Public food and medical supply depots still stack cartons on pallets by hand, and their purchasing agency is letting a framework contract to end that work. They need a six-axis palletizing robot arm, with a pedestal and a gripper that handles both cartons and the slip sheets between layers. Cartons measure 400 × 300 mm and weigh up to 10 kg. The arm works two shifts a day, indoors at 5 to 40 °C, in cardboard dust.

Some depots have plinths already, drilled for four M16 screws on a 320 mm square. Other tools must fit a flange to ISO 9409-1-50-4-M6. Control cabinets with six-axis 200 V servo amplifiers are supplied separately; the sites have air at 5 bar. A failure of power or air must not drop the arm or a carton. Depot fitters do the servicing with hand tools, so bearings and seals must be catalogue sizes.

About 1,000 arms are wanted a year. This is a middle-priced product: bids are judged on price and on years of service together. The maker is a general machine builder with machining, gear cutting (but no grinding of tooth flanks), sheet metal, welding, printing and finishing, and has outside suppliers of castings, forgings, extrusions, mouldings, rubber and electronics.

| Need | Target |
|---|---|
| Payload, gripper included | 20 kg |
| Load moment on axes 4, 5, 6 | 44, 44, 22 N m |
| Reach, upright axis to wrist centre | at least 1,800 mm |
| Stack top, 1,600 mm from that axis | 1,500 mm above floor |
| Swing about the upright axis | at least ±160° |
| Speed, axes 1 to 6 | 200, 175, 190, 430, 430, 630 °/s |
| Pace | 7 cartons a minute |
| Repeatability | ±0.5 mm |
| Mass with pedestal and gripper | at most 400 kg |
| Pedestal on the floor | at most 550 mm square |

## Design

**Reach, stack and pedestal**

I number the axes J1 to J6 from the floor up. Two lengths settle most of the arm: 790 mm from shoulder to elbow, and 1,040 mm of forearm set 150 mm off the elbow axis. With the shoulder 150 mm ahead of J1, the wrist centre reaches 150 + 790 + √(1,040² + 150²) = 1,991 mm. A forearm of 840 mm would give 1,793 mm and miss the target.

The stack is the harder test. The tool points down, and with the gripper on, J5 may only go about 90° from straight, so the forearm cannot rise above level. At 1,600 mm out, the wrist centre then stands 1,870 mm above the floor. Take off 100 mm to the flange and 121 mm to the gripper's underside, and a carton's top can be at 1,649 mm. That counts on a 520 mm pedestal; without it the figure is 1,129 mm. I keep the pedestal separate from the cast base, because some depots have plinths. It is a 300 mm square tube between 20 mm plates, welded, with a 460 mm foot.

**Cartons and sheets with one tool**

Cups that face down would need a stroke of their own to get past the jaws, whose tips hang 230 mm below the flange. I face two 100 mm cups sideways instead, and let the wrist turn the whole tool for a sheet. A bought parallel gripper closes on the carton's 300 mm width; the pads open from 268 to 368 mm. Each jaw presses with 290 N, so a 10 kg carton needs friction of only 98 / (2 × 290) = 0.17 at rest. Swung by J1 at full speed and reach it needs √(98² + 243²) / 580 = 0.45, too near what cardboard on rubber gives. With a carton held, the controller must limit speed and braking to what slip tests allow; that may cost pace.

I estimate gripper and spacer at 9 kg, which leaves room for a 10 kg carton within the 20. With the common centre 124 mm beyond the flange, the moment on J5 is 20 × 9.81 × 0.224 = 44 N m.

**What each axis asks, and what it gets**

| Axis | Holding or load moment | Rated | Overall ratio | Motor speed needed / limit |
|---|---|---|---|---|
| J1 | none from weight | 980 N m | 147 | 4,900 / 5,000 rpm |
| J2 | about 1,300 N m | 1,320 N m | 156 | 4,550 / 5,000 rpm |
| J3 | about 415 N m | 490 N m | 148 | 4,680 / 5,000 rpm |
| J4 | 44 N m | 80 N m | 79 | 5,670 / 6,000 rpm |
| J5 | 45 N m | 71 N m | 80 | 5,730 / 6,000 rpm |
| J6 | 22 N m | 33 N m | 50 | 5,250 / 6,000 rpm |

The J2 and J3 moments are estimates, to be tested. On J2 the payload alone makes about 405 N m at 2.06 m. A balancing spring would relieve the motor, but it adds a heavy, wearing unit beside the shoulder. I leave it out for now. That stays open until J2's root-mean-square torque over a stacking cycle is worked out; above 1,320 N m, the spring or a larger motor must come in. Each kilogram at the elbow costs J2 9.81 × 0.79 = 7.7 N m, so the links beyond the shoulder are cast in A356 aluminium, tempered to T6. Base and turret barely move their own weight, so they are grey and ductile iron.

J1 to J4 use cycloidal reducers, whose main bearings are also the joint bearings. J1, J3 and J4 are hollow, with the motor beside the axis on a spur pair. The pair sits ahead of the reducer, so its play is divided: 0.24 mm at the 88 mm pitch radius of the J1 gear, over 36.75, is 0.15 mm at full reach. We cannot grind flanks, so the spur gears are hobbed last, in 42CrMo4 already tempered to 30 HRC.

The J2 motor lies on its axis. Nine M12 screws at 55 kN hold the arm to the carrier: 9 × 55,000 × 0.15 × 0.072 = 5,300 N m by friction, against a 3,300 N m peak.

**Two motors in the wrist**

I could put the J5 and J6 motors at the elbow and run shafts through the forearm. They would have to run one inside the other through the 36 mm bore of the J4 reducer, and each would need one more bevel pair at the wrist. In the wrist, two 1.6 kg motors cost J3 only 26 N m. Each drives a 5 mm pitch toothed belt; at rated torque it pulls 1.27 / 0.0159 = 80 N. J5 has a strain wave unit in the right cheek. J6 goes through a cross shaft on the J5 axis, a mitre pair and a second strain wave unit.

The forearm tube is 108 mm outside and 90 inside. At the J4 unit's full 686 N m of tilt it sees 11 MPa, so strength does not set its size.

**Shapes that the shops can make**

At 1,000 a year, patterns for sand casting pay, and hollow links come out in one piece. The castings get draft and about 3 to 7 mm of machining stock. Both J5 seats in the fork are bored in one set-up, so that they line up. Five covers are PC-ABS mouldings with 3 mm walls. The arm cover, connector plate and valve bracket are laser-cut steel, and the gripper is mostly sawn bar and cut plate. Motors, reducers, bearings, seals, belts, valves and connectors are bought.

**Wires through joints that turn more than once round**

A cable loop outside J1 would sweep the cell. I take the harness up a pipe with a 51 mm bore on the axis, where ±185° over 250 mm is 740° a metre. From the turret a conduit loop crosses to the lower arm, runs under a cover and enters the elbow on the J3 axis. The wrist has its own harness through the J4 pipe, with plugs under the elbow cover. Tool hoses wind loosely round the forearm, so they can be changed without opening the arm.

**Building and servicing**

The turret gets its J1 reducer on the bench and goes onto the base; then come the J1 motor, J2 drive, lower arm, elbow, J4 drive and the finished forearm. The arm's harness is threaded up from the base, and covers close last. On site the arm is bolted to its pedestal, then spacer and gripper go on. The gripper comes off whole with four screws, once its hoses and sensor leads are unplugged. Grease plugs lie outside the covers. Four cells keep the encoder counts and are changed with the controller on.

**Check against the brief**

- Payload 20 kg: to be tested on J2, where the estimate leaves only 20 N m of 1,320; met by estimate on the other axes. Twenty kilograms on top of the gripper would overload J3.
- Load moments: met; 80, 71 and 33 N m are rated.
- Reach: met, 1,991 mm.
- Stack: met on our pedestal, 1,649 mm; on a depot's own plinth it takes a height of at least 1,500 − 1,129 = 371 mm, so the buyer must be asked how high the plinths are.
- Swing: met, ±185°.
- Speeds: within the motors' limits by ratio; to be tested under full load, where J2, at 85% efficiency, would briefly need at least (1,300 + 430) × 3.05 / 0.85 = 6.2 kW from a 2.5 kW motor; the 20 × 2.06² × 3.05 / 0.6 = 430 N m brings the payload alone to speed in 0.6 s. Unless its torque curve shows at least 13 N m at 4,550 rpm, J2 needs a larger motor. J3's curve must be checked too: 415 × 3.32 / 0.8 = 1.7 kW from a 1.2 kW motor.
- Pace: to be tested. At full reach and load J2 needs about 0.6 s to come to speed and J3 0.4 s, to spare the J1 and J4 main bearings.
- Repeatability: to be tested.
- Mass: met by estimate, 340 kg (arm 250, pedestal 78, gripper and valves 12).
- Foot: met, 460 mm.
- Plinth and tool flange: plinth met, 320 mm square; flange met, ISO 9409-1-50-4-M6. Our locating pin is pressed into the spacer, with its collar sunk there. In the flange it would stand 8 mm proud, and another tool would need a recess for the collar, or the pin drawn out.
- Power failure: holding is met by calculation; a stop from full speed is missed, and is to be tested once J2's brake is chosen. Every motor has a spring brake; on J2, 12 × 156 = 1,870 N m against 1,300. Only 570 N m is left to slow a falling arm: the payload's ½ × 20 × (2.06 × 3.05)² = 395 J alone takes 0.69 rad, or 40°. J2 needs a stronger brake, sized on the whole arm's inertia, and the reducers and the jaws' grip on a carton must bear its shock. The valve's spring keeps the jaws shut.
- Air failure: a lock valve traps the jaws' air, to be tested. A slip sheet will fall if either air or power fails.
- Catalogue bearings and seals: met for those fitted separately; those inside a reducer are changed with the unit. Spur gears and foam gaskets are our own spares.
- Hand tools: not shown. The screws take hexagon keys, but the separate bearings all have at least one pressed ring, and hand pullers for them have to be worked out.
- Dust and temperature: to be tested. The hood and shoulder cover are open, so the J1 and J2 motors have sealed plugs.
- Price: not costed. Years of service at two shifts a day: to be tested, once the lives of reducers, bearings and belts are calculated for the stacking cycle.

Weak spots remain. J2 has almost no continuous margin at full stretch. Only J2 has fixed stops, and their rubber takes only slow overruns. They must catch the loaded arm at full speed, and J1 needs a stop that lets it pass a full circle; the sizes are to be worked out. The J1 teeth, at only 30 HRC, see an estimated 680 MPa at peak, of 770 allowed. A 10 kg carton more than about 90 mm tall puts the load's centre beyond 124 mm, so it must be carried upright and started gently. Jaw and pad are 9 mm thick together and reach down beside the carton, so cartons cannot be packed tight on those sides. Whether the depots' pallets have room for that gap is a question for the buyer; if not, the jaws must be redesigned.

J2's stronger brake and the full-speed stops for J1 and J2 are not yet in the model that follows, and I will not release the arm without them.

design.py (build123d, millimetres) builds the pieces and their assembly, and ends with product, the parts list, where each made piece names the folder of its shop programs. Its other words: bodies: what moves as one, the first standing still; joins: how the copies of a body hold; joints: a tree, each at 0 in the pose drawn; couples: gears, screws, belts and cables; order: each copy with the way it comes from, and how far; show: about six seconds of the product at work; stands: false if it is held, hung or bolted down; mounted: what a wall, door or bench holds; part_of: the larger machine; yearly: how many are made in a year; spec: the ratings, loads, sizes and flows of such a product; drives: what moves each axis; tools: tool points with their payload; unit: two parts of one bought reducer or screw; harnesses: wires and cables with their ends, holds and runs, cut to length. Part 1 of 5:

FILE: design.py
"""Each link is drawn in its own frame: x forward, y to the robot's left (the side of the lower arm), z up."""

import math
from collections import defaultdict, namedtuple
from functools import cache

from build123d import *


# ---------------------------------------------------------------- axes
SHOULDER_X, SHOULDER_Z = 150, 525
ARM_LENGTH = 790
ELBOW_OFFSET = 150
FOREARM_LENGTH = 1040
FLANGE_X = 100
WAIST_ANGLE, ARM_ANGLE, FOREARM_ANGLE = 4, -9, -30  # from the front, from upright, from level
WRIST_ANGLE = -90 - FOREARM_ANGLE  # the flange looks straight down

# ---------------------------------------------------------------- general
DRAFT = 1.5
STOCK, GATE_STOCK = 3, 6  # machining stock on castings, and on the face that carries the gate
LEAD_IN, SEAL_NOSE = 0.5, 25  # chamfer, and the angle of the cone that opens a seal's lip, ISO 6194
PILOT_PLAY, WIDE_PILOT_PLAY = 0.04, 0.1  # comes off the spigot
BEARING_GRIP, SMALL_BEARING_GRIP = 0.02, 0.01  # interference of a bearing's seat
BEARING_SLIP = 0.02  # g6: the ring that goes on last slides
OVERRUN = 8  # of a face mill past the face that it cuts
COVER_WALL = 3
COVER_FILLET = COVER_WALL / 2  # inside; the outside has one wall more
SHUT_OFF = 4  # lean of the faces on which a mould's halves meet, and of the window edges that they follow
RING_GROOVE = (2, 1.2)  # width and depth for a cord of 1.5
RUBBER_GRIP = 0.3  # of seals, grommets and bushes, on the diameter
CAP_HEAD = {3: (5.5, 2.5), 4: (7, 3), 5: (8.5, 4), 6: (10, 5), 8: (13, 6), 10: (16, 8), 12: (18, 10), 16: (24, 14)}  # ISO 4762: head, key
PITCH = {3: 0.5, 4: 0.7, 5: 0.8, 6: 1, 8: 1.25, 10: 1.5, 12: 1.75, 16: 2, 13.157: 1.337}
G_QUARTER = 13.157  # G1/4, ISO 228
CLEARANCE = {3: 3.4, 4: 4.5, 5: 5.5, 6: 6.6, 8: 9, 10: 11, 12: 13.5, 16: 17.5}
KEY = {12: (4, 1.8), 14: (5, 2.3), 16: (5, 2.3), 22: (6, 2.8)}  # DIN 6885 by shaft: width, depth in the hub
KEY_PLAY = 0.3  # over its back
WASHER = {4: (4.3, 9, 0.8), 8: (8.4, 16, 1.6), 10: (10.5, 20, 2), 12: (13, 24, 2.5)}  # ISO 7089, 300 HV
CONTACT_WASHER = (5.1, 10, 1)  # NF E 25-511, pressed flat
END_DISC = {4: (4.3, 20, 2.5), 6: (6.4, 28, 4)}
DOWEL, CARRIER_DOWEL, SPOT_FACE, SPOT_DEPTH = (6, 16), (10, 30), 21.5, 2
DIAMOND_LAND, DIAMOND_PLAY = 0.2, 0.02  # a diamond pin's head is f7, and bears on two lands of this share of its diameter
PIN_COLLAR, COLLAR_RECESS = (8, 2), (9, 2.3)  # diameter and height; the collar keeps a diamond pin captive in its joint
ZERO_MARK = (4, 3)  # a dimple on each side of a joint; the two line up at its zero


def polar(radius, angle, about=(0, 0)):
    return about[0] + radius * math.cos(math.radians(angle)), about[1] + radius * math.sin(math.radians(angle))


def bolt_circle(diameter, count, start=0, about=(0, 0)):
    return [polar(diameter / 2, start + 360 * k / count, about) for k in range(count)]


def corners(x, y, about=(0, 0)):
    return [(about[0] + i * x, about[1] + j * y) for i, j in ((1, -1), (1, 1), (-1, 1), (-1, -1))]


def pair(offset, about=(0, 0)):
    return [(about[0] + side * offset[0], about[1] + side * offset[1]) for side in (-1, 1)]


def rounded_box(x0, x1, y0, y1, r):
    """An outline is a list of circles (x, y, r), anticlockwise, with a belt drawn round them."""
    return [(x1 - r, y0 + r, r), (x1 - r, y1 - r, r), (x0 + r, y1 - r, r), (x0 + r, y0 + r, r)]


def grown(circles, by):
    return [(x, y, r + by) for x, y, r in circles]


def flipped(spots):
    """Spots or circles of a face, as the face opposite sees them."""
    return [(x, -y, *rest) for x, y, *rest in reversed(spots)]


def top(z, x=0, y=0):
    return Pos(x, y, z)


def bottom(z, x=0, y=0):
    return Pos(x, y, z) * Rot(180, 0, 0)


def left(y, x=0, z=0):
    return Pos(x, y, z) * Rot(-90, 0, 0)


def right(y, x=0, z=0):
    """A face that looks to -y; its own x and y are the link's x and z."""
    return Pos(x, y, z) * Rot(90, 0, 0)


def front(x, y=0, z=0):
    """A face that looks to +x; its own x and y are the link's y and z."""
    return Pos(x, y, z) * Plane.YZ.location


def rear(x, y=0, z=0):
    return front(x, y, z) * Rot(180, 0, 0)


FLIP = bottom(0)

# ---------------------------------------------------------------- drives
Servo = namedtuple("Servo", "frame corner length flange pilot pcd bolt shaft shoulder tip cap cap_length brake power_plug encoder_plug sockets")
LARGE_MOTOR = Servo(130, 165, 180, 12, 110, 145, 8, 22, 23, 44, 86, 30, 34, (20.6, 16.6), (11.6, 11.6), (90, 116))
MEDIUM_MOTOR = Servo(100, 130, 160, 10, 95, 115, 8, 16, 23, 44, 76, 28, 30, (14.4, 10.2), (16.6, 5.9), (32, 58))
SMALL_MOTOR = Servo(60, 80, 114, 7, 50, 70, 4, 14, 11.5, 30, 42, 20, 22, (10.4, 7.6), (16.6, 5.9), (32, 58))

Cycloid = namedtuple("Cycloid", "outside flange pcd bolt pilot carrier out_spots out_bolt dowel hollow ratio")  # ratio: input to carrier, seen from the case
SHOULDER_WINDOWS, SHOULDER_SPREAD, SHOULDER_PCD = (30, 150, 270), (-20, 0, 20), 144
J1_REDUCER = Cycloid(250, 28, 228, 10, 200, 180, tuple(bolt_circle(144, 10)), 12, polar(72, 90), True, 36.75)
J2_REDUCER = Cycloid(250, 25, 228, 10, 200, 180, tuple(polar(SHOULDER_PCD / 2, -a + b) for a in SHOULDER_WINDOWS for b in SHOULDER_SPREAD), 12, polar(SHOULDER_PCD / 2, 150), False, 156)
J3_REDUCER = Cycloid(212, 17, 194, 8, 170, 156, tuple(bolt_circle(136, 8, 22.5)), 10, polar(64, 90), True, 32.54)
CASE_SCREWS = 12
CASE_BACK, CARRIER_FACE, CARRIER_PILOT = 18, 57, 4  # from the case's seat; the pilot from the carrier's face
CHAMBER_DEPTH, MOTOR_SEAT = 54, 76  # behind the case's seat
INPUT_GAP = 1  # the J2 reducer locates its own input gear, which stays clear of the motor shaft's shoulder
SLEEVE_OUTSIDE, SLEEVE_FACE, SLEEVE_SPOTS = 76, 27, bolt_circle(92, 6)
PIPE_OUTSIDE, PIPE_BORE, PIPE_LENGTH, PIPE_FLANGE, PIPE_FLANGE_T = 63, 51, 131, 82, 5
PIPE_SPOTS, PIPE_WAY = bolt_circle(74, 4, 45), 66
GEAR_BEARING, PIPE_SEAL, CENTRE_GEAR_PILOT = (60, 78, 10), (58, 80, 8), 2

Gears = namedtuple("Gears", "module pinion wheel")
J1_GEARS, J3_GEARS, J4_GEARS = Gears(2, 22, 88), Gears(1.5, 22, 100), Gears(1, 28, 82)
BACKLASH = 0.06  # of each gear, in modules
CENTRE_GEAR_WIDTH, CENTRE_GEAR_FACE, CENTRE_GEAR_HUB = 24, 18, 108
PINION_WIDTH, J4_PINION_WIDTH, J4_GEAR_WIDTH = 22, 19, 13
PINION_POCKET = (51, 58)  # under a motor's seat: room for the pinion's end disc, and for the head of its screw


def centre_distance(gears):
    return gears.module * (gears.pinion + gears.wheel) / 2


J1_MOTOR_ANGLE, J1_MOTOR_TURN, J3_MOTOR_ANGLE = 215, 200, 110
J1_MOTOR_AT = polar(centre_distance(J1_GEARS), J1_MOTOR_ANGLE)
J3_MOTOR_AT = polar(centre_distance(J3_GEARS), J3_MOTOR_ANGLE)
J4_MOTOR_Y = -centre_distance(J4_GEARS)

# Hollow cycloidal unit, size 10; its main bearings carry the forearm
ROLL_FLANGE, ROLL_FLANGE_T, ROLL_BODY, ROLL_BACK, ROLL_FACE, ROLL_OUTPUT, ROLL_RATIO = 147, 11, 110, 29, 25, 97, 27
ROLL_INPUT, ROLL_INPUT_END, ROLL_SHAFT, ROLL_BORE, ROLL_FACE_RING = 54, 41, 44, 36, 50
ROLL_SPOTS, ROLL_OUT_SPOTS, ROLL_IN_SPOTS = bolt_circle(133, 12, 15), bolt_circle(72, 12), bolt_circle(45, 6)
ROLL_PIPE, ROLL_PIPE_SEAT, ROLL_PIPE_BORE, ROLL_PIPE_LENGTH, ROLL_SEAL = 30, 33, 25, 113, (30, 47, 7)
# Strain wave units with input shaft, sizes 25 and 20
Wave = namedtuple("Wave", "flange flange_t body body_length face output spigot cup spots out_spots bolt shaft")
J5_WAVE = Wave(107, 8, 86, 23, 26, 73, 70, 64, tuple(bolt_circle(96, 10, 18)), tuple(bolt_circle(40, 12, 15)), 5, 14)
J6_WAVE = Wave(93, 7, 72, 21, 24, 56, 60, 52, tuple(bolt_circle(83, 8, 22.5)), tuple(bolt_circle(42, 8, 22.5)), 4, 12)
BELT_PITCH, BELT_WIDTH, PULLEY_TEETH, J5_BELT_TEETH, J6_BELT_TEETH = 5, 9, 20, 83, 115
PULLEY_HUB, PULLEY_HUB_LENGTH, PULLEY_FLANGE, PULLEY_FLANGE_T, PULLEY_LENGTH = 26, 7, 35, 1, 19
PULLEY_RADIUS = PULLEY_TEETH * BELT_PITCH / (2 * math.pi)
MITRE_MODULE, MITRE_TEETH, MITRE_FACE, MITRE_BACK, MITRE_HUB, MITRE_SPIRAL = 1.5, 24, 7, 32, 26, 35
MITRE_SHIM = (12.1, 15, 2)  # behind each gear, picked by thickness to set the mesh
HEAD_BEARING, SHAFT_BEARING, PULLEY_BEARING = (40, 52, 7), (12, 24, 6), (15, 35, 11)
HEAD_SEAL, SHAFT_SEAL, HEAD_FLOAT = (42, 52, 4), (18, 30, 7), 0.5  # the J5 reducer locates the head, so its second bearing floats

# ---------------------------------------------------------------- pedestal
PEDESTAL_HEIGHT, PEDESTAL_PLATE = 520, 20
FOOT_SIDE, ANCHOR_SPOTS = 460, corners(195, 195)
COLUMN_SIDE, COLUMN_WALL, COLUMN_CORNER = 300, 6, 14
PEDESTAL_TOP_SIDE = 404

# ---------------------------------------------------------------- base
BASE_SIDE, BASE_PLATE, BASE_SPOTS = 360, 22, corners(160, 160)
BASE_RADIUS, BASE_HEIGHT, BASE_WALL, BASE_DECK_Z = 164, 250, 13, 206
BOX_REAR, BOX_HALF, BOX_HEIGHT = -218, 108, 212
BASE_WINDOW = rounded_box(-84, 84, 32, 188, 12)
CONNECTOR_PLATE, CONNECTOR_PLATE_T = rounded_box(-101, 101, 14, 204, 10), 4
CONNECTOR_PLATE_SPOTS = [(y, z) for y in (-93, 93) for z in (26, 109, 192)]
SOCKET_SPOTS, SOCKET_CUTOUT, SOCKET_SCREWS = [(58, 140), (6, 140)], (35, 65), (16, 41.5)  # heavy-duty connectors, size 10B
BATTERY_AT, BATTERY_SCREWS = (-53, 140), (0, 36)
AIR_INLET_AT, EARTH_AT, BACKUP_BOARD_AT = (58, 60), (22, 50), (-44, 62)
BOARD_SIZE, BOARD_T, BOARD_SPOTS, BOARD_LIFT = (60, 44), 1.6, corners(25, 17), 8
BASE_POST_AT, BASE_EARTH_AT = (-100, 16), (-95, 60)
MASTERING_SPOTS = [(160, -110), (160, 110)]

# ---------------------------------------------------------------- turret
TABLE_Z, TABLE_RADIUS = 290, 135
DECK_Z = TABLE_Z + MOTOR_SEAT
DECK = [(-68, 0, 58), (-152, 0, 58), (-104, -76, 92)]
NECK = [(76, 332, 30), (136, 330, 34), (SHOULDER_X, SHOULDER_Z, 130)]
BARREL_RADIUS, BARREL_LEFT, BARREL_RIGHT, J2_MOTOR_Y = 136, 30, -55, -14
BARREL_DRAFT = (1, 1.5)  # off the radius, at the left and the right end
FEED_PAD, FEED_ANGLE, FEED_FILLET = 42, 305, 3  # the rim round the J2 motor swells inward to this width under its riser
STRUT_AT, STRUT_Y, STRUT_TURN = (-146, 325), 114, 30
HOOD = [(-46, 0, 54), (-136, 0, 54), (*J1_MOTOR_AT, 87)]
HOOD_SPOTS, HOOD_EAR_WAYS, HOOD_EAR_T = [(-199, 0), (-96, -159), (-180, -98)], (0, 85, 20), 5
# Hood, by height over the deck: inset all round, and how far the rear end and the motor's bulge have drawn in
HOOD_ROWS = [(0, 0, 0, 0), (90, 2.5, 0, 0), (170, 5, 3, 0), (215, 7, 26, 6), (260, 10, 62, 20), (282, 19, 74, 27), (290, 34, 77, 30)]
HOOD_WINDOW, HOOD_MOUTH = (-154, -86, 84), (-63, 36, 100)  # from, to, height
# Shoulder cover, by depth: radius, and shift back and up
DOME_ROWS = [(0, 133, 0, 0), (50, 123, -4, 5), (108, 105, -10, 11), (134, 88, -11, 12), (146, 62, -11, 12)]
DOME_SPOTS, DOME_EDGE = bolt_circle(250, 3, 10), 9
BUFFER, BUFFER_STUD, BUFFER_AT = (40, 30), 10, (-42, 92)  # rear stop of J2; its short stud ends above the J1 grease chamber
RELIEF_ANGLE, RELIEF_TILT, RELIEF_AT = 38, 20, (126, 345)  # a flat on the waist ring's shoulder leaves the arm room while its stop block gives
TURRET_POSTS = [(-58, 41), (-146, 36)]

# ---------------------------------------------------------------- lower arm
ARM_PARTING, ARM_WALL, ARM_FACE = 110, 11, 180
# z, half width, inner face, outer face, inner and outer edge radius, lean of the outer flanks
ARM_ROWS = [(0, 124, 58, 138, 8, 18, 14), (60, 118, 58, 148, 8, 19, 18), (150, 98, 70, 175, 12, 19, 17), (230, 93, 79, ARM_FACE, 14, 18, 14), (400, 90, 86, ARM_FACE, 14, 18, 12),
            (520, 87, 92, ARM_FACE, 13, 18, 11), (630, 88, 94, ARM_FACE, 12, 18, 10), (720, 101, 94, ARM_FACE, 9, 20, 7), (ARM_LENGTH, 106, 94, ARM_FACE, 8, 20, 4)]
BOSS_RADIUS, BOSS_FACE, HUB_FLOOR = 99, 162, 112
CHANNEL, CHANNEL_FLOOR = rounded_box(-43, 43, 150, 620, 14), 152
ARM_WINDOW = rounded_box(-46, 46, 586, 654, 14)
ARM_COVER_WIDTH, ARM_COVER_T, ARM_COVER_SPOTS = 118, 3, [(x, z) for x in (-52, 52) for z in (262, 540)]
BOND_SPOTS = [(52, 318), (52, 342)]  # these two screws bear on bare metal and earth the cover
ARM_EARTH_AT = (21, 440)
STOP_BLOCK, STOP_AT, STOP_SCREWS, STOP_GRIP = (40, 96, 22), (101, ARM_PARTING, 344), (0, 28), 8
STOP_PAD_HALF = 52
STOP_FEED = [(86, 97, 0), (86, 148, 0), (44, 148, 0)]  # a gusset inside; the pad draws metal through it from the rail as it freezes
ARM_COVER_SIDE = [(228, 164), (228, 214), (ARM_FACE, 242), (ARM_FACE, 566), (220, 606)]  # y, z of its inner face
BEND_RADIUS = 4
Clamp = namedtuple("Clamp", "bore wide high long spots")
CONDUIT_CLAMP, PACK_CLAMP = Clamp(42, 72, 56, 20, pair((28, 0))), Clamp(17, 42, 33, 30, pair((13, 0)))  # the second to DIN 3015, size 2

# ---------------------------------------------------------------- elbow
ELBOW_SEAT, ELBOW_LEFT, ELBOW_RIGHT, ELBOW_FRONT, ELBOW_TOP, ELBOW_WALL = 75, 73, -96, 127, 228, 7
ELBOW = [(0, 0, 112), (160, 96, 32), (160, ELBOW_TOP - 32, 32), (-34, ELBOW_TOP - 50, 50), (*J3_MOTOR_AT, 82)]
ELBOW_CHIN = -6.4  # where the front face runs out at the far rim
ELBOW_COVER = [(0, 0, 109), (102, 34, 22), (102, 203, 22), (-34, ELBOW_TOP - 50, 47), (*J3_MOTOR_AT, 79)]
ELBOW_COVER_DEPTH, ELBOW_COVER_SPOTS = 16, [(-10, -96), (110, 40), (108, 194), (-40, 212), (-96, 4)]
ELBOW_POST_AT, ROLL_POST_AT, ROLL_POST_Z = (66, 10), (60, -13), 208
MOTOR_COLLAR = 132
GEAR_CASE, GEAR_CASE_FRONT, GEAR_CASE_WALL = rounded_box(-100, 78, -98, 78, 26), 195, 12
GEAR_CASE_SPOTS, GEAR_CASE_DOWELS = [(y, z) for y in (-80, 58) for z in (-58, 58)], [(60, -34), (10, 64)]
ROUND_AT, DIAMOND_AT = GEAR_CASE_DOWELS
BRACKET_Z, BRACKET_T, BRACKET_X, BRACKET_Y, BRACKET_LIP = 246, 4, (-52, 188), (-88, 78), 218
PACK_CLAMP_AT, PACK_CLAMP_TURN = (256, 8), 30
BRACKET_TONGUE = [(184, -26, 0), (*PACK_CLAMP_AT, 26), (184, 42, 0)]
BRACKET_SPOTS, BRACKET_SEAT = [(x, y) for x in (-34, 76) for y in (-66, 46)], 224
TOOL_BOX, TOOL_BOX_AT, TOOL_BOX_SCREWS = (90, 120, 54), (21, 14), (0, 46)
TOOL_CABLE_AT, TOOL_AIR_AT, TOOL_BOARD_AT = (21, 34), (93, 14), (21, -4)
VALVE_BASE, VALVE_AT, VALVE_SCREWS = (100, 124, 16), (134, -22), (0, 55)
VALVE_PORTS, SWITCH_PORT_X, SWITCH_LENGTH = [-21, -7, 7, 21], 36, 34

# ---------------------------------------------------------------- forearm and wrist
ADAPTER_OUTSIDE, ADAPTER_T, ADAPTER_SPIGOT = 140, 18, 94
FOREARM_ROOT = GEAR_CASE_FRONT + ROLL_FACE + ADAPTER_T
FOREARM_FLANGE_T, FOREARM_SPOTS = 12, bolt_circle(125, 10, 18)
TUBE_RADIUS, TUBE_BORE_RADIUS = 54, 45
WRIST_SIDE, WRIST_NOSE, FORK_HALF, FORK_DEPTH = 61, 60, 50, 108
# x, half height, right face, left face, right and left edge radius
WRIST_ROWS = [(690, 49, -49, 49, 46, 46), (745, 56, -56, 64, 52, 9), (800, 57, -64, 64, 43, 5), (835, 57.5, -64, 64, 22, 5), (870, 58, -64, 64, 5, 5), (FOREARM_LENGTH, WRIST_NOSE, -64, 64, 5, 5)]
WRIST_ROOM_ROWS = [(700, 41, -41, 41, 38, 38), (752, 48, -48, 50, 43, 8), (800, 48, -52, 50, 38, 8), (870, 48, -52, 50, 8, 8), (924, 48, -52, 50, 8, 8)]
J5_MOTOR_X, J6_MOTOR_X = (FOREARM_LENGTH - (teeth - PULLEY_TEETH) * BELT_PITCH / 2 for teeth in (J5_BELT_TEETH, J6_BELT_TEETH))
MOTOR_PLATE, MOTOR_PLATE_T, MOTOR_PLATE_SPOTS = rounded_box(-34, 34, -45, 45, 10), 4, corners(22, 39)
BELT_TRAVEL = (-5, 1.5)  # slack and take-up
FOREARM_POST_AT, FOREARM_POST_Y = (728, -11), 40
WRIST_COVER_DEPTH, TAIL_BOSS_DEPTH, BOSS_SINK = 34, 24, 6
GATE_STEP = (14, 0.6, 2.5)  # width, depth and height of a step in the rim, under the wrist
GASKET_T, GASKET_FITTED, GASKET_WIDTH = 3, 2, 4  # closed-cell foam; the cover's bosses stand on the casting and set the squeeze
LEFT_COVER = [(FOREARM_LENGTH, 0, WRIST_NOSE - 2), (762, 40, 14), (762, -40, 14)]
RIGHT_COVER = [(FOREARM_LENGTH, 0, WRIST_NOSE - 2), (868, 26, 28), (822, 0, 26), (868, -26, 28)]
LEFT_COVER_SPOTS = [(x, z) for x, half in ((761, 36), (936, 41), (992, 41)) for z in (-half, half)]
RIGHT_COVER_SPOTS = [(834, 0), *LEFT_COVER_SPOTS[2:]]
HEAD_HALF, HEAD_RADIUS, HEAD_FRONT, HEAD_FLOOR = 47.5, 51, 55, -27
CARTRIDGE_FLANGE, CARTRIDGE_FLANGE_T, CARTRIDGE_PILOT, CARTRIDGE_NOSE, CARTRIDGE_SPOTS = 78, 7, 54, 34, bolt_circle(66, 4, 45)
PULLEY_Y = WRIST_SIDE + SMALL_MOTOR.shoulder
CROSS_SHAFT_ENDS, CROSS_SHAFT_KEYS, KEY_LENGTH = (16, 91), (24, 82), 12
# ISO 9409-1-50-4-M6
TOOL_FLANGE, TOOL_PILOT, TOOL_SPOTS, TOOL_DOWEL = 63, 31.5, bolt_circle(50, 4, 45), [(25, 0)]
TOOL_FLANGE_T = FLANGE_X - HEAD_FRONT - J6_WAVE.flange_t - J6_WAVE.face

# ---------------------------------------------------------------- gripper, from the middle of the flange's face
SPACER_LENGTH, HAND_PLATE_T = 59, 10
SPACER_FLANGE, SPACER_FLANGE_T, SPACER_SPOTS, SPACER_DOWEL = 122, 12, corners(16, 51), [(53, 0)]  # the screws lie beside the chuck
LOAD_CENTRE = 124  # of gripper and carton together
BAR, BEAM_Y, CUP_X, CUP_ARM_END = 25, 135, 178, -236
BEAM_SPOTS = corners(48, BEAM_Y)
CHUCK_BODY, CHUCK_BORE, CHUCK_SPOTS, CHUCK_PORTS = (220, 86, 52), 32, corners(95, 22), [(-72, 0), (-92, 0)]
LOCK_VALVE_WIDTH, LOCK_VALVE_HEIGHT, LOCK_VALVE_PORT_Z = 16, 34, 25
JAW_X, JAW_T, JAW_HALF, JAW_Z, JAW_TRAVEL = 162, 6, 95, (-230, -117, -70), (-25, 25)
JAW_PAD_T, YOKE_T, YOKE_SPOTS = 3, 16, corners(22, 14, (0, -96))
# Both sensors stay behind the cups' lips, and outside a carton 400 wide
STALK_WIDTH, STALK_T, STALK_X, STALK_TURNS, STALK_HOLES = 30, 3, (22, 76), (152, -90), pair((7, 0))
SHORT_STALK_LEGS, SHORT_STALK_SLOPE = (26, 122, 36), 35
LONG_STALK_LEGS, LONG_STALK_SLOPE, LONG_STALK_REACH = (22, 176, 44), 65, 85
SENSOR_SIZE, SENSOR_TAIL, SENSOR_LENS = (40, 36, 28), 12, (24, 14)


# ================================================================ shapes that many pieces share


def outline(circles):
    """The face inside a belt drawn round circles; one of radius 0 is a corner."""
    if len(circles) == 1:
        return Face(Wire.make_circle(circles[0][2], Plane((*circles[0][:2], 0))))
    pairs = list(zip(circles, circles[1:] + circles[:1]))
    normals = [math.degrees(math.atan2(b[1] - a[1], b[0] - a[0]) - math.acos((a[2] - b[2]) / math.dist(a[:2], b[:2]))) for a, b in pairs]
    edges = []
    for k, (a, b) in enumerate(pairs):
        start, sweep = normals[k - 1], (normals[k] - normals[k - 1]) % 360
        if a[2]:
            edges.append(Edge.make_three_point_arc(*(polar(a[2], start + sweep * t, a) for t in (0, 0.5, 1))))
        edges.append(Edge.make_line(polar(a[2], normals[k], a), polar(b[2], normals[k], b)))
    return Face(Wire(edges))


def pad(circles, height, edge=0, draft=DRAFT):
    """An outline drawn up (or down) from z = 0, with draft and a rounded far edge."""
    with BuildPart() as part:
        extrude(outline(circles), abs(height), dir=(0, 0, 1), taper=draft)
        if edge:
            fillet(part.faces().sort_by(Axis.Z)[-1].edges(), edge)
    return part.part if height > 0 else part.part.mirror(Plane.XY)


def prism(circles, height):
    return pad(circles, height, draft=0)


def pillow(circles, low, high, low_edge=0, high_edge=0):
    """Two pads back to back on their parting plane."""
    return pad(circles, high, high_edge) + pad(circles, low, low_edge)


def spun(profile):
    """A solid of revolution about z through (radius, z) or (radius, z, fillet)."""
    with BuildPart() as part:
        with BuildSketch(Plane.XZ) as half:
            Polygon(*[p[:2] for p in profile], align=None)
            for r, z, size in (p for p in profile if len(p) == 3):
                fillet(half.vertices().sort_by_distance((r, z, 0))[0], size)
        revolve(axis=Axis.Z)
    return part.part


def rod(d, z0, z1, bore=0):
    return spun([(bore / 2, z0), (d / 2, z0), (d / 2, z1), (bore / 2, z1)])


def cone(d0, d1, z0, z1):
    return spun([(0, z0), (d0 / 2, z0), (d1 / 2, z1), (0, z1)])


def block(x0, x1, y0, y1, z0, z1):
    return Solid.make_box(x1 - x0, y1 - y0, z1 - z0, Plane((x0, y0, z0)))


def at_spots(spots, shape, face=Location()):
    return [face * Pos(*spot) * shape for spot in spots]


def even(rows, count):
    """Rows at even steps, on curves that pass through the given ones and never overshoot them."""
    steps = [math.hypot(b[0] - a[0], b[1] - a[1]) for a, b in zip(rows, rows[1:])]
    rates = [[(v - u) / h for u, v in zip(a, b)] for a, b, h in zip(rows, rows[1:], steps)]
    slopes = [rates[0], *([2 * p * q / (p + q) if p * q > 0 else 0 for p, q in zip(a, b)] for a, b in zip(rates, rates[1:])), rates[-1]]
    out = []
    for i in range(count):
        s, k = i * sum(steps) / (count - 1), 0
        while k < len(steps) - 1 and s > steps[k]:
            s, k = s - steps[k], k + 1
        t, h = s / steps[k], steps[k]
        out.append([(1 + 2 * t) * (1 - t) ** 2 * a + t * (1 - t) ** 2 * h * p + t * t * (3 - 2 * t) * b + t * t * (t - 1) * h * q
                    for a, b, p, q in zip(rows[k], rows[k + 1], slopes[k], slopes[k + 1])])
    return out


def lofted(levels):
    """A smooth solid through outlines at rising z."""
    return Solid.make_loft([(Pos(0, 0, z) * outline(circles)).outer_wire() for z, circles in levels])


def link_section(parting, half, y0, y1, r0, r1, lean=DRAFT):
    """A link's section: widest at the parting, its flanks leaning in to rounded edges."""
    def corner(y, r, angle):
        return half - (r + abs(y - parting) * math.sin(math.radians(angle))) / math.cos(math.radians(angle)), y, r

    side = [corner(y0 + r0, r0, DRAFT), (half, parting, 0), corner(y1 - r1, r1, lean)]
    return side + [(-x, y, r) for x, y, r in reversed(side)]


def link_body(rows, parting, count, barrels=()):
    """A link lofted along z; the ends named in barrels (0, -1) are turned round about their joint's axis."""
    body = lofted([(z, link_section(parting, *sizes)) for z, *sizes in even(rows, count)])
    for end in barrels:
        z, *sizes = rows[end]
        half = outline([(0, sizes[1], 0), *link_section(parting, *sizes)[:3], (0, sizes[2], 0)])
        body = body.fuse(Pos(0, 0, z) * Solid.revolve(half, 180, Axis((0, 0, 0), (0, -1 if end else 1, 0))), glue=True, tol=0.002)
    return body


# ---------------------------------------------------------------- machined features; face: a Location whose z looks out of the metal
Facing = namedtuple("Facing", "face circles stock band entry", defaults=(STOCK, 0, 0))  # band: width of a ring face; entry: the open side, in degrees
Seat = namedtuple("Seat", "face d depth cored fit", defaults=(0, True))  # cored: the hole that is there before
Holes = namedtuple("Holes", "face spots d depth thread thread_depth sink sink_depth reamed breaks_out", defaults=(0, 0, 0, 0, False, False))  # breaks_out: sideways, short of the jig drill's 118 degree point
BackFace = namedtuple("BackFace", "face d outside depth width")  # the far side of a flange, down to diameter d, with its edge broken
LineBore = namedtuple("LineBore", "face d depth cored")  # bored through the seat before it, in the same set-up
LeadIn = namedtuple("LeadIn", "face d")
EdgeBreak = namedtuple("EdgeBreak", "face circles")  # a chamfer round the outline of a face
KeySeat = namedtuple("KeySeat", "face length width depth")
Turned = namedtuple("Turned", "outside inside nose", defaults=((), None))  # steps (diameter, from z, to z), rising in z; nose: a seal's step, and the diameter where its cone starts


def tapped(face, spots, size, depth):
    drill = round(math.ceil((size - PITCH[size]) * 10 - 0.25) / 10, 1)
    return Holes(face, spots, drill, round(depth + 3 * PITCH[size], 1), size, depth)


def drilled(face, spots, size, depth, sink_depth=0):
    return Holes(face, spots, CLEARANCE[size], depth + 1, sink=(CAP_HEAD[size][0] + 1.5) * bool(sink_depth), sink_depth=sink_depth)


def washer_seats(face, spots, size, depth, sink_depth):
    return drilled(face, spots, size, depth, sink_depth)._replace(sink=WASHER[size][1] + 1.5)


def reamed(face, spots, d, depth):
    return Holes(face, spots, d, depth, reamed=True)


def pin_sockets(face, spots):
    """For one half of a diamond pin, and its collar."""
    return reamed(face, spots, DOWEL[0], DOWEL[1] / 2 + 3)._replace(sink=COLLAR_RECESS[0], sink_depth=COLLAR_RECESS[1])


def zero_mark(face):
    return Holes(face, [(0, 0)], *ZERO_MARK)


def hole_shape(holes):
    steps = [(holes.sink, holes.sink_depth), (holes.thread, holes.thread_depth), (holes.d, holes.depth)]
    profile, z = [(0, 1)], 1
    for d, depth in (step for step in steps if step[0]):
        profile += [(d / 2, z), (d / 2, -depth)]
        z = -depth
    return spun(profile + [(0, z - holes.d / 2 * math.tan(math.radians(31 if holes.breaks_out else 20)))])


def machine(cuts):
    """Takes the machined features off the part that is being built."""
    for cut in cuts:
        if isinstance(cut, Facing):
            tools = [prism(grown(cut.circles, OVERRUN), cut.stock + 1)]
        elif isinstance(cut, Seat):
            r = cut.d / 2
            mouth = [(r, -LEAD_IN), (r + LEAD_IN + 1, 1)] if cut.fit else [(r, 1)]
            tools = [spun([(0, 1), (0, -cut.depth), (r, -cut.depth), *mouth])]
        elif isinstance(cut, LineBore):
            tools = [rod(cut.d, -cut.depth, 1)]
        elif isinstance(cut, LeadIn):
            tools = [cone(cut.d - 2, cut.d + 2 * LEAD_IN + 2, -LEAD_IN - 1, 1)]
        elif isinstance(cut, EdgeBreak):
            reach, high = 3 * LEAD_IN, 4 * LEAD_IN
            tools = [top(-reach) * (prism(grown(cut.circles, reach), high) - pad(grown(cut.circles, reach - LEAD_IN), high, draft=45))]
        elif isinstance(cut, BackFace):
            r, z, low = cut.outside / 2, -cut.depth, -cut.depth - cut.width
            tools = [spun([(cut.d / 2, z), (cut.d / 2, low), (r + OVERRUN, low), (r + OVERRUN, z + OVERRUN + LEAD_IN), (r - LEAD_IN, z)])]
        elif isinstance(cut, KeySeat):
            tools = [prism([(0, way * (cut.length - cut.width) / 2, cut.width / 2) for way in (-1, 1)], -cut.depth)]
        else:
            tools = at_spots(cut.spots, hole_shape(cut))
        add([cut.face * tool for tool in tools], mode=Mode.SUBTRACT)


def chamfered(steps, way, nose=None):
    """The (radius, z) line of a shaft (way 1) or bore (way -1), with a lead-in on each edge that stands out."""
    line = []
    for k, (d, z0, z1) in enumerate(steps):
        r = d / 2
        before, after = (not 0 <= j < len(steps) or way * (d - steps[j][0]) > 3 * LEAD_IN for j in (k - 1, k + 1))
        if nose and nose[0] == k:
            line += [(nose[1] / 2, z0), (r, z0 + (r - nose[1] / 2) / math.tan(math.radians(SEAL_NOSE)))]
        else:
            line += [(r - way * LEAD_IN, z0), (r, z0 + LEAD_IN)] if before else [(r, z0)]
        line += [(r, z1 - LEAD_IN), (r - way * LEAD_IN, z1)] if after else [(r, z1)]
    return list(dict.fromkeys(line))


def turned(piece):
    inside = chamfered(piece.inside, -1) or [(0, piece.outside[0][1]), (0, piece.outside[-1][2])]
    return spun(chamfered(piece.outside, 1, piece.nose) + inside[::-1])


def keyway(shaft, z0, z1):
    width, depth = KEY[shaft]
    return block(0, shaft / 2 + depth, -width / 2, width / 2, z0, z1)


def parallel_key(shaft, z, length):
    """DIN 6885 A, in its seat on the +x side of a shaft along z."""
    width, depth = KEY[shaft]
    return front(shaft / 2 + depth - KEY_PLAY - width, 0, z) * prism([(0, way * (length - width) / 2, width / 2 - 0.01) for way in (-1, 1)], width)


def key_seat(shaft, z):
    width, depth = KEY[shaft]
    return KeySeat(front(shaft / 2, 0, z), KEY_LENGTH, width, width + KEY_PLAY - depth)


def bent_strip(side, thickness, width):
    """Sheet bent along a line (y, z), its metal to the right of that line, extruded along x about x = 0."""
    ways = [Vector(b[0] - a[0], b[1] - a[1]).normalized() for a, b in zip(side, side[1:])]
    normals = [Vector(w.Y, -w.X) for w in ways]
    other = [Vector(*p) + (a + b) * (thickness / (1 + a.dot(b))) for p, a, b in zip(side, normals[:1] + normals, normals + normals[-1:])]
    with BuildPart() as part:
        with BuildSketch(Plane.YZ) as section:
            Polygon(*[(p.X, p.Y) for p in other], *side[::-1], align=None)
            for k in range(1, len(side) - 1):
                inner, outer = (side[k], other[k]) if ways[k - 1].cross(ways[k]).Z > 0 else (other[k], side[k])
                fillet(section.vertices().sort_by_distance(Vector(inner))[0], BEND_RADIUS)
                fillet(section.vertices().sort_by_distance(Vector(outer))[0], BEND_RADIUS + thickness)
        extrude(amount=width / 2, both=True)
    return part.part


# ================================================================ castings: skin, room, machined features
# The foundry supplies the A356 castings solution treated and aged to T6
def motor_spots(motor):
    return bolt_circle(motor.pcd, 4, 45)


def motor_screw(motor):
    return {SMALL_MOTOR: 12, MEDIUM_MOTOR: 20, LARGE_MOTOR: 25}[motor]


def case_spots(reducer):
    return bolt_circle(reducer.pcd, CASE_SCREWS, 15)


def case_seat(face, reducer):
    return [Seat(face, reducer.pilot, CASE_BACK + 1, reducer.pilot - 10), tapped(face, case_spots(reducer), reducer.bolt, 16)]


def carrier_seat(face, reducer, depth, cored):
    """A recess of that depth round the reducer's nose, and the pilot and dowel of its carrier; face is where the carrier bears."""
    return [Seat(face * top(depth), reducer.pilot + 4, depth - CARRIER_PILOT, reducer.carrier - 10, False), Seat(face * top(CARRIER_PILOT), reducer.carrier, CARRIER_PILOT, cored),
            reamed(face, flipped([reducer.dowel]), CARRIER_DOWEL[0], CARRIER_DOWEL[1] / 2 + 2)]


def carrier_recess(reducer, depth):
    """The same as cast."""
    return top(depth + 1) * pad([(0, 0, reducer.pilot / 2)], STOCK - depth - 1, 3, 2)


def pipe_seat(face):
    return [Seat(face * top(-CHAMBER_DEPTH), PIPE_SEAL[1], PIPE_SEAL[2], PIPE_WAY)]


def motor_seat(face, motor, depth, cored=0):
    """Its threads stay blind in the wall of the grease chamber."""
    length = motor_screw(motor) - motor.flange + motor.bolt / 4 + 0.5
    return [Seat(face, motor.pilot, depth, cored), tapped(face, motor_spots(motor), motor.bolt, length)._replace(depth=length + 1.5)]


def grease_way(face, depth):
    """From a spot face in a cast wall through to the chamber."""
    return Holes(face * top(2), [(0, 0)], 8.5, depth, 10, 16, 16, 2)


def plug_hole(face, depth):
    """The same without the spot face, for the drill jig."""
    return tapped(face, [(0, 0)], 10, 14)._replace(depth=depth)


def earth_point(face, spot):
    """M5 in a spot face that stays bare."""
    return tapped(face, [spot], 5, 14)._replace(sink=SPOT_FACE, sink_depth=SPOT_DEPTH)


def waist_chamber(reducer, beyond):
    """The grease chamber behind a hollow reducer and the pipe's way through its wall; z looks out at the reducer."""
    r, neck = reducer.pilot / 2 - STOCK, PIPE_WAY / 2
    return spun([(0, 38), (r - 2, 30), (r, -CHAMBER_DEPTH, 3), (neck, -CHAMBER_DEPTH), (neck, -MOTOR_SEAT - beyond), (0, -MOTOR_SEAT - beyond - 3)])


# ---------------------------------------------------------------- base
BASE_CARRIER = top(TABLE_Z - CARRIER_FACE)
BASE_RECESS = BASE_HEIGHT - TABLE_Z + CARRIER_FACE
BASE_MARK_AT = (140, 0)
BASE_SOLE = Facing(bottom(0), rounded_box(BOX_REAR - 10, BASE_SIDE / 2, -BASE_SIDE / 2, BASE_SIDE / 2, 32), GATE_STOCK)
BASE_DECK_CUTS = [drilled(bottom(BASE_DECK_Z), J1_REDUCER.out_spots, 12, 32, 2), tapped(bottom(BASE_DECK_Z), [BASE_POST_AT], 6, 12), earth_point(bottom(BASE_DECK_Z), BASE_EARTH_AT)]
BASE_TOP_CUTS = [*carrier_seat(BASE_CARRIER, J1_REDUCER, BASE_RECESS, PIPE_FLANGE - 4), Seat(BASE_CARRIER, PIPE_FLANGE + 6, 28, PIPE_FLANGE - 4, False), tapped(top(BASE_HEIGHT), [BASE_MARK_AT], 12, 20)]
# The mastering fixture stands on these two pads and their dowel holes, and is screwed to the barrel's M12. It takes the tool flange by pilot and dowel, which fixes all six axes
BASE_MASTERING = reamed(top(BASE_PLATE), MASTERING_SPOTS, CARRIER_DOWEL[0], 14)._replace(sink=SPOT_FACE, sink_depth=SPOT_DEPTH)
BASE_JIG_CUTS = [zero_mark(right(5.5 - BASE_RADIUS, 0, BASE_HEIGHT - 16))]
BASE_FEET = Holes(top(BASE_PLATE), BASE_SPOTS, CLEARANCE[16], BASE_PLATE + 1, sink=32, sink_depth=2)
BASE_REAR_CUTS = [Facing(rear(BOX_REAR), flipped(rounded_box(-BOX_HALF - 4, BOX_HALF + 4, -4, BOX_HEIGHT + 4, 32)), GATE_STOCK), tapped(rear(BOX_REAR), flipped(CONNECTOR_PLATE_SPOTS), 5, 11)]


@cache
def base_skin():
    r, half = BASE_RADIUS, BASE_SIDE / 2
    with BuildPart() as skin:
        add(top(-4) * pad(rounded_box(-half, half, -half, half, 20), BASE_PLATE + 4, 2))
        add(spun([(0, 10), (r + 12, 10), (r + 12, BASE_PLATE - 1), (r, BASE_PLATE + 4, 10), (r - 6, BASE_HEIGHT, 8), (0, BASE_HEIGHT)]))
        add(top(-4) * pad(rounded_box(BOX_REAR - GATE_STOCK, -60, -BOX_HALF - 3, BOX_HALF + 3, 10), BOX_HEIGHT + 4, 5, 1.1))  # connector box
        add(top(10) * pad(rounded_box(-58, 58, -r - 7, r + 7, 12), 110, 6))  # name pads
        add(BASE_CARRIER * carrier_recess(J1_REDUCER, BASE_RECESS), mode=Mode.SUBTRACT)
    return skin.part


@cache
def base_prints():
    """The openings of the base, drawn on out of it."""
    tail = top(-4) * pad(rounded_box(BOX_REAR - 50, BOX_REAR + 10, -96, 96, 12), BOX_HEIGHT - 8) - base_skin()
    return [top(-4) * pad([(0, 0, BASE_RADIUS - BASE_WALL)], -30), top(BASE_DECK_Z - 1) * pad([(0, 0, PIPE_FLANGE / 2)], 70), tail]


@cache
def base_room():
    r = BASE_RADIUS - BASE_WALL
    with BuildPart() as room:
        add(spun([(0, -4), (r, -4), (r - 5, BASE_DECK_Z, 20), (0, BASE_DECK_Z)]))
        add(front(BOX_REAR - 20) * prism(BASE_WINDOW, 150))
        add(front(BOX_REAR + 16) * prism(rounded_box(-94, 94, 20, BOX_HEIGHT - 14, 16), 100))
        add(base_prints())
    return room.part


def make_base():
    with BuildPart() as base:
        add(base_skin())
        add(base_room(), mode=Mode.SUBTRACT)
        machine([BASE_SOLE, *BASE_DECK_CUTS, *BASE_TOP_CUTS, BASE_MASTERING, BASE_FEET, *BASE_REAR_CUTS, *BASE_JIG_CUTS])
    return base.part


# ---------------------------------------------------------------- turret
J1_SEAT = bottom(TABLE_Z) * Rot(0, 0, -J1_MOTOR_ANGLE)
J1_MOTOR_SEAT = top(DECK_Z, *J1_MOTOR_AT) * Rot(0, 0, J1_MOTOR_TURN)
J2_SEAT = left(BARREL_LEFT, SHOULDER_X, SHOULDER_Z)
J2_MOTOR_SEAT = right(J2_MOTOR_Y, SHOULDER_X, SHOULDER_Z)
DOME_SEAT = right(BARREL_RIGHT, SHOULDER_X, SHOULDER_Z)
STRUT_SEAT = left(STRUT_Y, *STRUT_AT) * Rot(0, 0, -STRUT_TURN)
RING_RELIEF = Rot(0, 0, RELIEF_ANGLE) * front(RELIEF_AT[0], 0, RELIEF_AT[1]) * Rot(-RELIEF_TILT, 0, 0)
STRUT = rounded_box(-40, 40, -17, 17, 12)
TABLE_SPOT_Z = DECK_Z - 6
BUFFER_THREAD = tapped(top(DECK_Z), [BUFFER_AT], 8, DECK_Z - TABLE_SPOT_Z + BUFFER_STUD + 1)
TOOLING_SPOTS = [polar(J1_REDUCER.pcd / 2, angle) for angle in (50, 80, 140, 290, 320)]  # these screw holes go right through, for the fixture
# Every gear chamber has a fill plug and a lower drain plug, both outside the covers
J1_FILL_AT = (20, 62)
J1_PLUGS = [top(TABLE_SPOT_Z, *J1_FILL_AT), right(2 - TABLE_RADIUS, 0, TABLE_Z + 32)]
J2_CHAMBER = Pos(SHOULDER_X, 5.5, SHOULDER_Z)
J2_PLUGS = [J2_CHAMBER * Rot(0, -120, 0) * front(BARREL_RADIUS), J2_CHAMBER * Rot(0, 30, 0) * front(127, 0, -50)]
TURRET_JIG_CUTS = [*(plug_hole(plug, 52)._replace(breaks_out=True) for plug in J2_PLUGS), zero_mark(right(-TABLE_RADIUS, 0, TABLE_Z + 8)), zero_mark(front(SHOULDER_X + BARREL_RADIUS - 0.5, BARREL_LEFT - 7, SHOULDER_Z))]
TURRET_CUTS = [
    Facing(bottom(TABLE_Z), [(0, 0, TABLE_RADIUS)], GATE_STOCK, 42),
    EdgeBreak(bottom(TABLE_Z), [(0, 0, TABLE_RADIUS)]),
    *case_seat(J1_SEAT, J1_REDUCER),
    *pipe_seat(J1_SEAT),
    Holes(bottom(TABLE_Z), flipped(TOOLING_SPOTS), 6.5, 74),
    Facing(top(DECK_Z), DECK, 7, entry=180),
    *motor_seat(J1_MOTOR_SEAT, LARGE_MOTOR, 5),
    Seat(J1_MOTOR_SEAT, 52, PINION_POCKET[0], fit=False),
    Holes(top(DECK_Z), [J1_MOTOR_AT], 14, PINION_POCKET[1]),
    tapped(top(DECK_Z), HOOD_SPOTS, 5, 11),
    tapped(top(DECK_Z), TURRET_POSTS, 6, 12),
    Holes(top(DECK_Z), [J1_FILL_AT], 8.5, 25, 10, 20, 16, DECK_Z - TABLE_SPOT_Z),
    BUFFER_THREAD._replace(sink=BUFFER[0] + 2, sink_depth=DECK_Z - TABLE_SPOT_Z),
    Facing(J2_SEAT, [(0, 0, BARREL_RADIUS)], band=42, entry=180),
    EdgeBreak(J2_SEAT, [(0, 0, BARREL_RADIUS - BARREL_DRAFT[0])]),
    *case_seat(J2_SEAT, J2_REDUCER),
    Facing(STRUT_SEAT, grown(STRUT, 4), entry=180),
    tapped(STRUT_SEAT, CONDUIT_CLAMP.spots, 6, 12),
    Facing(DOME_SEAT, [(0, 0, BARREL_RADIUS)], band=FEED_PAD),
    EdgeBreak(DOME_SEAT, [(0, 0, BARREL_RADIUS - BARREL_DRAFT[1])]),
    Seat(J2_MOTOR_SEAT * top(STOCK), 180, STOCK, 100, False),
    *motor_seat(J2_MOTOR_SEAT, LARGE_MOTOR, 23, 100),
    tapped(DOME_SEAT, DOME_SPOTS, 5, 10),
    grease_way(J1_PLUGS[1], 42),
]


def roof(z0, z1):
    """What lies between a floor and a roof that slope away from the parting y = 0."""
    fall = 200 * math.tan(math.radians(1.2))
    return front(-300) * prism([(0, z0, 0), (200, z0 + fall, 0), (200, z1 - fall, 0), (0, z1, 0), (-200, z1 - fall, 0), (-200, z0 + fall, 0)], 600)


@cache
def turret_skin():
    r, near, far, floor = BARREL_RADIUS, BARREL_LEFT + STOCK, BARREL_RIGHT - STOCK, J2_MOTOR_Y - STOCK
    axis = left(0, SHOULDER_X, SHOULDER_Z)
    with BuildPart() as hollow:
        add(axis * spun([(0, far - 1), (116, far - 1), (113, floor, 10), (52, floor), (51.4, 0), (52, 8), (96, 8, 3), (97, near + 1), (0, near + 1)]))
        add(J2_MOTOR_SEAT * pad([(*polar(r, FEED_ANGLE), FEED_PAD)], -far), mode=Mode.SUBTRACT)
        fillet(hollow.edges(Select.NEW).filter_by(lambda edge: edge.center().Y > far), FEED_FILLET)
    with BuildPart() as skin:
        add(spun([(0, TABLE_Z - 8), (TABLE_RADIUS, TABLE_Z - 8), (TABLE_RADIUS, DECK_Z - 1, 30), (0, DECK_Z - 1)]) & roof(TABLE_Z - 6, DECK_Z - 2))
        add(RING_RELIEF * rod(TABLE_RADIUS, 0, 10), mode=Mode.SUBTRACT)
        add(top(TABLE_Z) * prism(DECK, 100) & roof(TABLE_Z + 14, DECK_Z + 7))
        add(right(0) * pillow(NECK, -24, 30, 10, 10))
        add(axis * spun([(0, far), (r - BARREL_DRAFT[1], far, 2), (r, 0), (r - BARREL_DRAFT[0], near, 2), (0, near)]))
        add(STRUT_SEAT * top(-STRUT_Y) * pillow(grown(STRUT, 3), -50, STRUT_Y + STOCK, 4))
        add(hollow.part, mode=Mode.SUBTRACT)
    return skin.part


@cache
def turret_room():
    return J1_SEAT * waist_chamber(J1_REDUCER, 30)


def make_turret():
    with BuildPart() as turret:
        add(turret_skin())
        add(turret_room(), mode=Mode.SUBTRACT)
        machine(TURRET_CUTS + TURRET_JIG_CUTS)
    return turret.part


# ---------------------------------------------------------------- lower arm
HUB_CARRIER, HEAD_CARRIER = right(BARREL_LEFT + CARRIER_FACE), right(ELBOW_SEAT + CARRIER_FACE, 0, ARM_LENGTH)

HUB_RECESS, HEAD_RECESS = BARREL_LEFT + CARRIER_FACE - ARM_ROWS[0][2], ELBOW_SEAT + CARRIER_FACE - ARM_ROWS[-1][2]
HUB_WINDOWS = [[*((*polar(SHOULDER_PCD / 2, a + b), 14) for b in SHOULDER_SPREAD), (*polar(46, a), 14)] for a in SHOULDER_WINDOWS]
HUB_PLUG_AT, ARM_GATE_Z = polar(76, 22), -ARM_ROWS[0][1] - 1
ARM_CUTS = [
    *carrier_seat(HUB_CARRIER, J2_REDUCER, HUB_RECESS, 100),
    *carrier_seat(HEAD_CARRIER, J3_REDUCER, HEAD_RECESS, PIPE_FLANGE),
    washer_seats(left(HUB_FLOOR), J2_REDUCER.out_spots, 12, 26, 2),
    washer_seats(left(ARM_FACE, 0, ARM_LENGTH), J3_REDUCER.out_spots, 10, 48, 14),
    tapped(left(ARM_FACE), flipped(ARM_COVER_SPOTS), 6, 12),
    tapped(left(ARM_FACE), flipped(BOND_SPOTS), 4, 11),
    earth_point(left(CHANNEL_FLOOR), *flipped([ARM_EARTH_AT])),
    tapped(left(BOSS_FACE), [HUB_PLUG_AT], 10, 14),
]
STOP_SEAT = front(*STOP_AT)
ARM_JIG_CUTS = [tapped(STOP_SEAT, pair(STOP_SCREWS), 8, 14), zero_mark(front(ARM_ROWS[0][1], ARM_PARTING - 6)), zero_mark(rear(-ARM_ROWS[-1][1], ARM_PARTING - 3, ARM_LENGTH))]


@cache
def arm_skin():
    with BuildPart() as skin:
        add(link_body(ARM_ROWS, ARM_PARTING, 22, (0, -1)))
        add(left(ARM_PARTING + 5) * pad([(0, 0, BOSS_RADIUS)], BOSS_FACE - ARM_PARTING - 5, 7))
        add(right(ARM_PARTING, 0, STOP_AT[2]) * pillow(rounded_box(60, STOP_AT[0], -STOP_PAD_HALF, STOP_PAD_HALF, 6), -22, 22, 2, 2))  # pad of the stop block
        add(right(ARM_PARTING) * pillow(rounded_box(-24, 24, ARM_GATE_Z, -100, 3), -4, 20))  # pad of the gate
        add(right(ARM_FACE + 4) * pad(CHANNEL, ARM_FACE + 4 - CHANNEL_FLOOR, 6, 5), mode=Mode.SUBTRACT)
        add(HUB_CARRIER * carrier_recess(J2_REDUCER, HUB_RECESS), mode=Mode.SUBTRACT)
        add(HUB_CARRIER * top(5) * pad([(0, 0, 54)], -9, 3, 5), mode=Mode.SUBTRACT)  # relief inside the bolt circle
    return skin.part


@cache
def arm_prints():
    """The openings of the arm, drawn on out of it."""
    windows = [right(HUB_FLOOR + 20) * pad(grown(window, 1), -55) for window in HUB_WINDOWS]
    head = pillow([(0, 0, J3_REDUCER.pilot / 2)], ARM_PARTING + STOCK - ELBOW_SEAT - CARRIER_FACE, 40, 3) + pad([(0, 0, PIPE_FLANGE / 2 + 4)], -95)
    return [*windows, right(ARM_PARTING + 15) * pad(ARM_WINDOW, -85), right(ARM_PARTING, 0, ARM_LENGTH) * head]


@cache
def arm_room():
    w = ARM_WALL
    rows = [(z, half - w, y0 + w, y1 - w, 3, 8, lean) for z, half, y0, y1, _, _, lean in ARM_ROWS[1:-2]]
    with BuildPart() as room:
        add(link_body(rows + [(680, *rows[-1][1:])], ARM_PARTING + 2, 16))
        add(left(0) * rod(J2_REDUCER.pilot + 4 + 2 * w, 0, HUB_FLOOR + 4), mode=Mode.SUBTRACT)
        add(right(ARM_FACE + 4) * pad(rounded_box(-100, 100, 140, 700, 14), ARM_FACE + 4 - CHANNEL_FLOOR + 9, 6), mode=Mode.SUBTRACT)
        add(top(STOP_AT[2] - STOP_PAD_HALF) * prism(STOP_FEED, 2 * STOP_PAD_HALF), mode=Mode.SUBTRACT)
        add(left(0) * spun([(0, HUB_FLOOR), (BOSS_RADIUS - w, HUB_FLOOR, 3), (BOSS_RADIUS - w, BOSS_FACE - w, 1), (0, BOSS_FACE - w)]))
        add(arm_prints()[:-1])
    return room.part


def make_lower_arm():
    with BuildPart() as arm:
        add(arm_skin())
        add([arm_room(), arm_prints()[-1]], mode=Mode.SUBTRACT)
        machine(ARM_CUTS + ARM_JIG_CUTS)
    return arm.part


# ---------------------------------------------------------------- elbow housing
J3_SEAT = left(ELBOW_SEAT) * Rot(0, 0, -J3_MOTOR_ANGLE)
ELBOW_FLOOR = ELBOW_SEAT - MOTOR_SEAT - STOCK
J3_MOTOR_SEAT = right(ELBOW_SEAT - MOTOR_SEAT, *J3_MOTOR_AT) * Rot(0, 0, J3_MOTOR_ANGLE)
J3_PLUGS = [rear(-112, 40, 55), bottom(-111, 0, 40)]
ELBOW_JIG_CUTS = [plug_hole(J3_PLUGS[0], 58), plug_hole(J3_PLUGS[1], 32), zero_mark(rear(-111, 48)), tapped(left(ELBOW_LEFT, 113, 80), [(0, 0)], 6, 8)]
ELBOW_TAPER = -ELBOW_RIGHT * math.tan(math.radians(DRAFT))
ELBOW_MOUTH = grown([ELBOW[0], *((ELBOW_FRONT + ELBOW_TAPER - 4, z, 4) for z in (ELBOW_CHIN, ELBOW_TOP - 4)), *ELBOW[3:]], -ELBOW_TAPER)
ELBOW_CUTS = [
    Facing(right(ELBOW_RIGHT), grown(ELBOW_COVER, 12), band=50),
    EdgeBreak(right(ELBOW_RIGHT), ELBOW_MOUTH),
    Seat(J3_MOTOR_SEAT * top(STOCK), MEDIUM_MOTOR.corner + 4, STOCK, 42, False),
    *motor_seat(J3_MOTOR_SEAT, MEDIUM_MOTOR, 5, 42),
    tapped(right(ELBOW_RIGHT), ELBOW_COVER_SPOTS, 4, 10),
    tapped(right(ELBOW_FLOOR), [ELBOW_POST_AT], 6, 12),
    Facing(J3_SEAT, [(0, 0, J3_REDUCER.outside / 2 + 2)], band=30),
    EdgeBreak(J3_SEAT, [(0, 0, J3_REDUCER.outside / 2 + 1)]),
    *case_seat(J3_SEAT, J3_REDUCER),
    *pipe_seat(J3_SEAT),
    Facing(front(ELBOW_FRONT), rounded_box(-110, 80, -4, 236, 32), GATE_STOCK),
    tapped(front(ELBOW_FRONT, 0, ELBOW_OFFSET), GEAR_CASE_SPOTS, 8, 26),
    reamed(front(ELBOW_FRONT, 0, ELBOW_OFFSET), GEAR_CASE_DOWELS, 6, 10),
    Holes(top(ELBOW_TOP), BRACKET_SPOTS, 5, 22, 6, 19, 14, ELBOW_TOP - BRACKET_SEAT),
    Holes(top(ELBOW_TOP), [TOOL_CABLE_AT, TOOL_AIR_AT], 20, 18, sink=26, sink_depth=ELBOW_TOP - BRACKET_SEAT),
    tapped(top(ELBOW_TOP), [ROLL_POST_AT], 6, ELBOW_TOP - ROLL_POST_Z + 2),
]


def drafted_front(x):
    """All that lies before a front face that leans away from the parting y = 0."""
    return top(-200) * prism([(x, 0, 0), (x - 5, -200, 0), (300, -200, 0), (300, 200, 0), (x - 5, 200, 0)], 500)


@cache
def elbow_skin():
    with BuildPart() as skin:
        add(right(0) * pillow(ELBOW, -ELBOW_LEFT, STOCK - ELBOW_RIGHT, 20))
        add(left(0) * pad([(0, 0, J3_REDUCER.outside / 2 + 3)], ELBOW_SEAT + STOCK))
        add(right(0) * pillow(rounded_box(-123, -100, 4, 82, 4), -20, 60, 3, 3))  # pad for the fixture
        add(drafted_front(ELBOW_FRONT + 5.5), mode=Mode.SUBTRACT)
    return skin.part


@cache
def elbow_prints():
    """The far side's opening and the J4 motor's window, drawn on out of the housing."""
    inside = [(x, z - 7 * (z > ELBOW_OFFSET), r - ELBOW_WALL) for x, z, r in ELBOW]
    pocket = right(0) * pillow(inside, ELBOW_WALL - ELBOW_LEFT, 30 - ELBOW_RIGHT, 12) - drafted_front(ELBOW_FRONT - 20)
    return [pocket, right(0) * pillow(rounded_box(80, ELBOW_FRONT + 30, ELBOW_OFFSET - 37, ELBOW_OFFSET + 47, 8), -26, 88, 4, 2)]


@cache
def elbow_room():
    with BuildPart() as room:
        add(elbow_prints())
        add(right(ELBOW_SEAT) * pad([(0, 0, 108), (*J3_MOTOR_AT, 79)], ELBOW_SEAT - ELBOW_FLOOR), mode=Mode.SUBTRACT)  # J3 gear chamber's wall
        add(at_spots(ELBOW_COVER_SPOTS, rod(20, -20, STOCK), right(ELBOW_RIGHT)), mode=Mode.SUBTRACT)
        add(top(ROLL_POST_Z, *ROLL_POST_AT) * cone(16, 20, 0, 10), mode=Mode.SUBTRACT)
        add(J3_SEAT * waist_chamber(J3_REDUCER, 10))
        add(J3_MOTOR_SEAT * spun([(0, -PINION_POCKET[1]), (13, -PINION_POCKET[1]), (17, -PINION_POCKET[0]), (22, 4 - PINION_POCKET[0]), (22, 10), (0, 10)]))
    return room.part


def make_elbow_housing():
    with BuildPart() as housing:
        add(elbow_skin())
        add(elbow_room(), mode=Mode.SUBTRACT)
        machine(ELBOW_CUTS + ELBOW_JIG_CUTS)
    return housing.part


# ---------------------------------------------------------------- J4 gear case
J4_SEAT = front(GEAR_CASE_FRONT)
J4_MOTOR_SEAT = rear(ELBOW_FRONT, J4_MOTOR_Y)
GEAR_CASE_LENGTH = GEAR_CASE_FRONT - ELBOW_FRONT
J4_PLUGS = [left(76, ELBOW_FRONT + 24), bottom(-97, ELBOW_FRONT + 24)]
GEAR_CASE_SIDE = left(76.5, GEAR_CASE_FRONT)
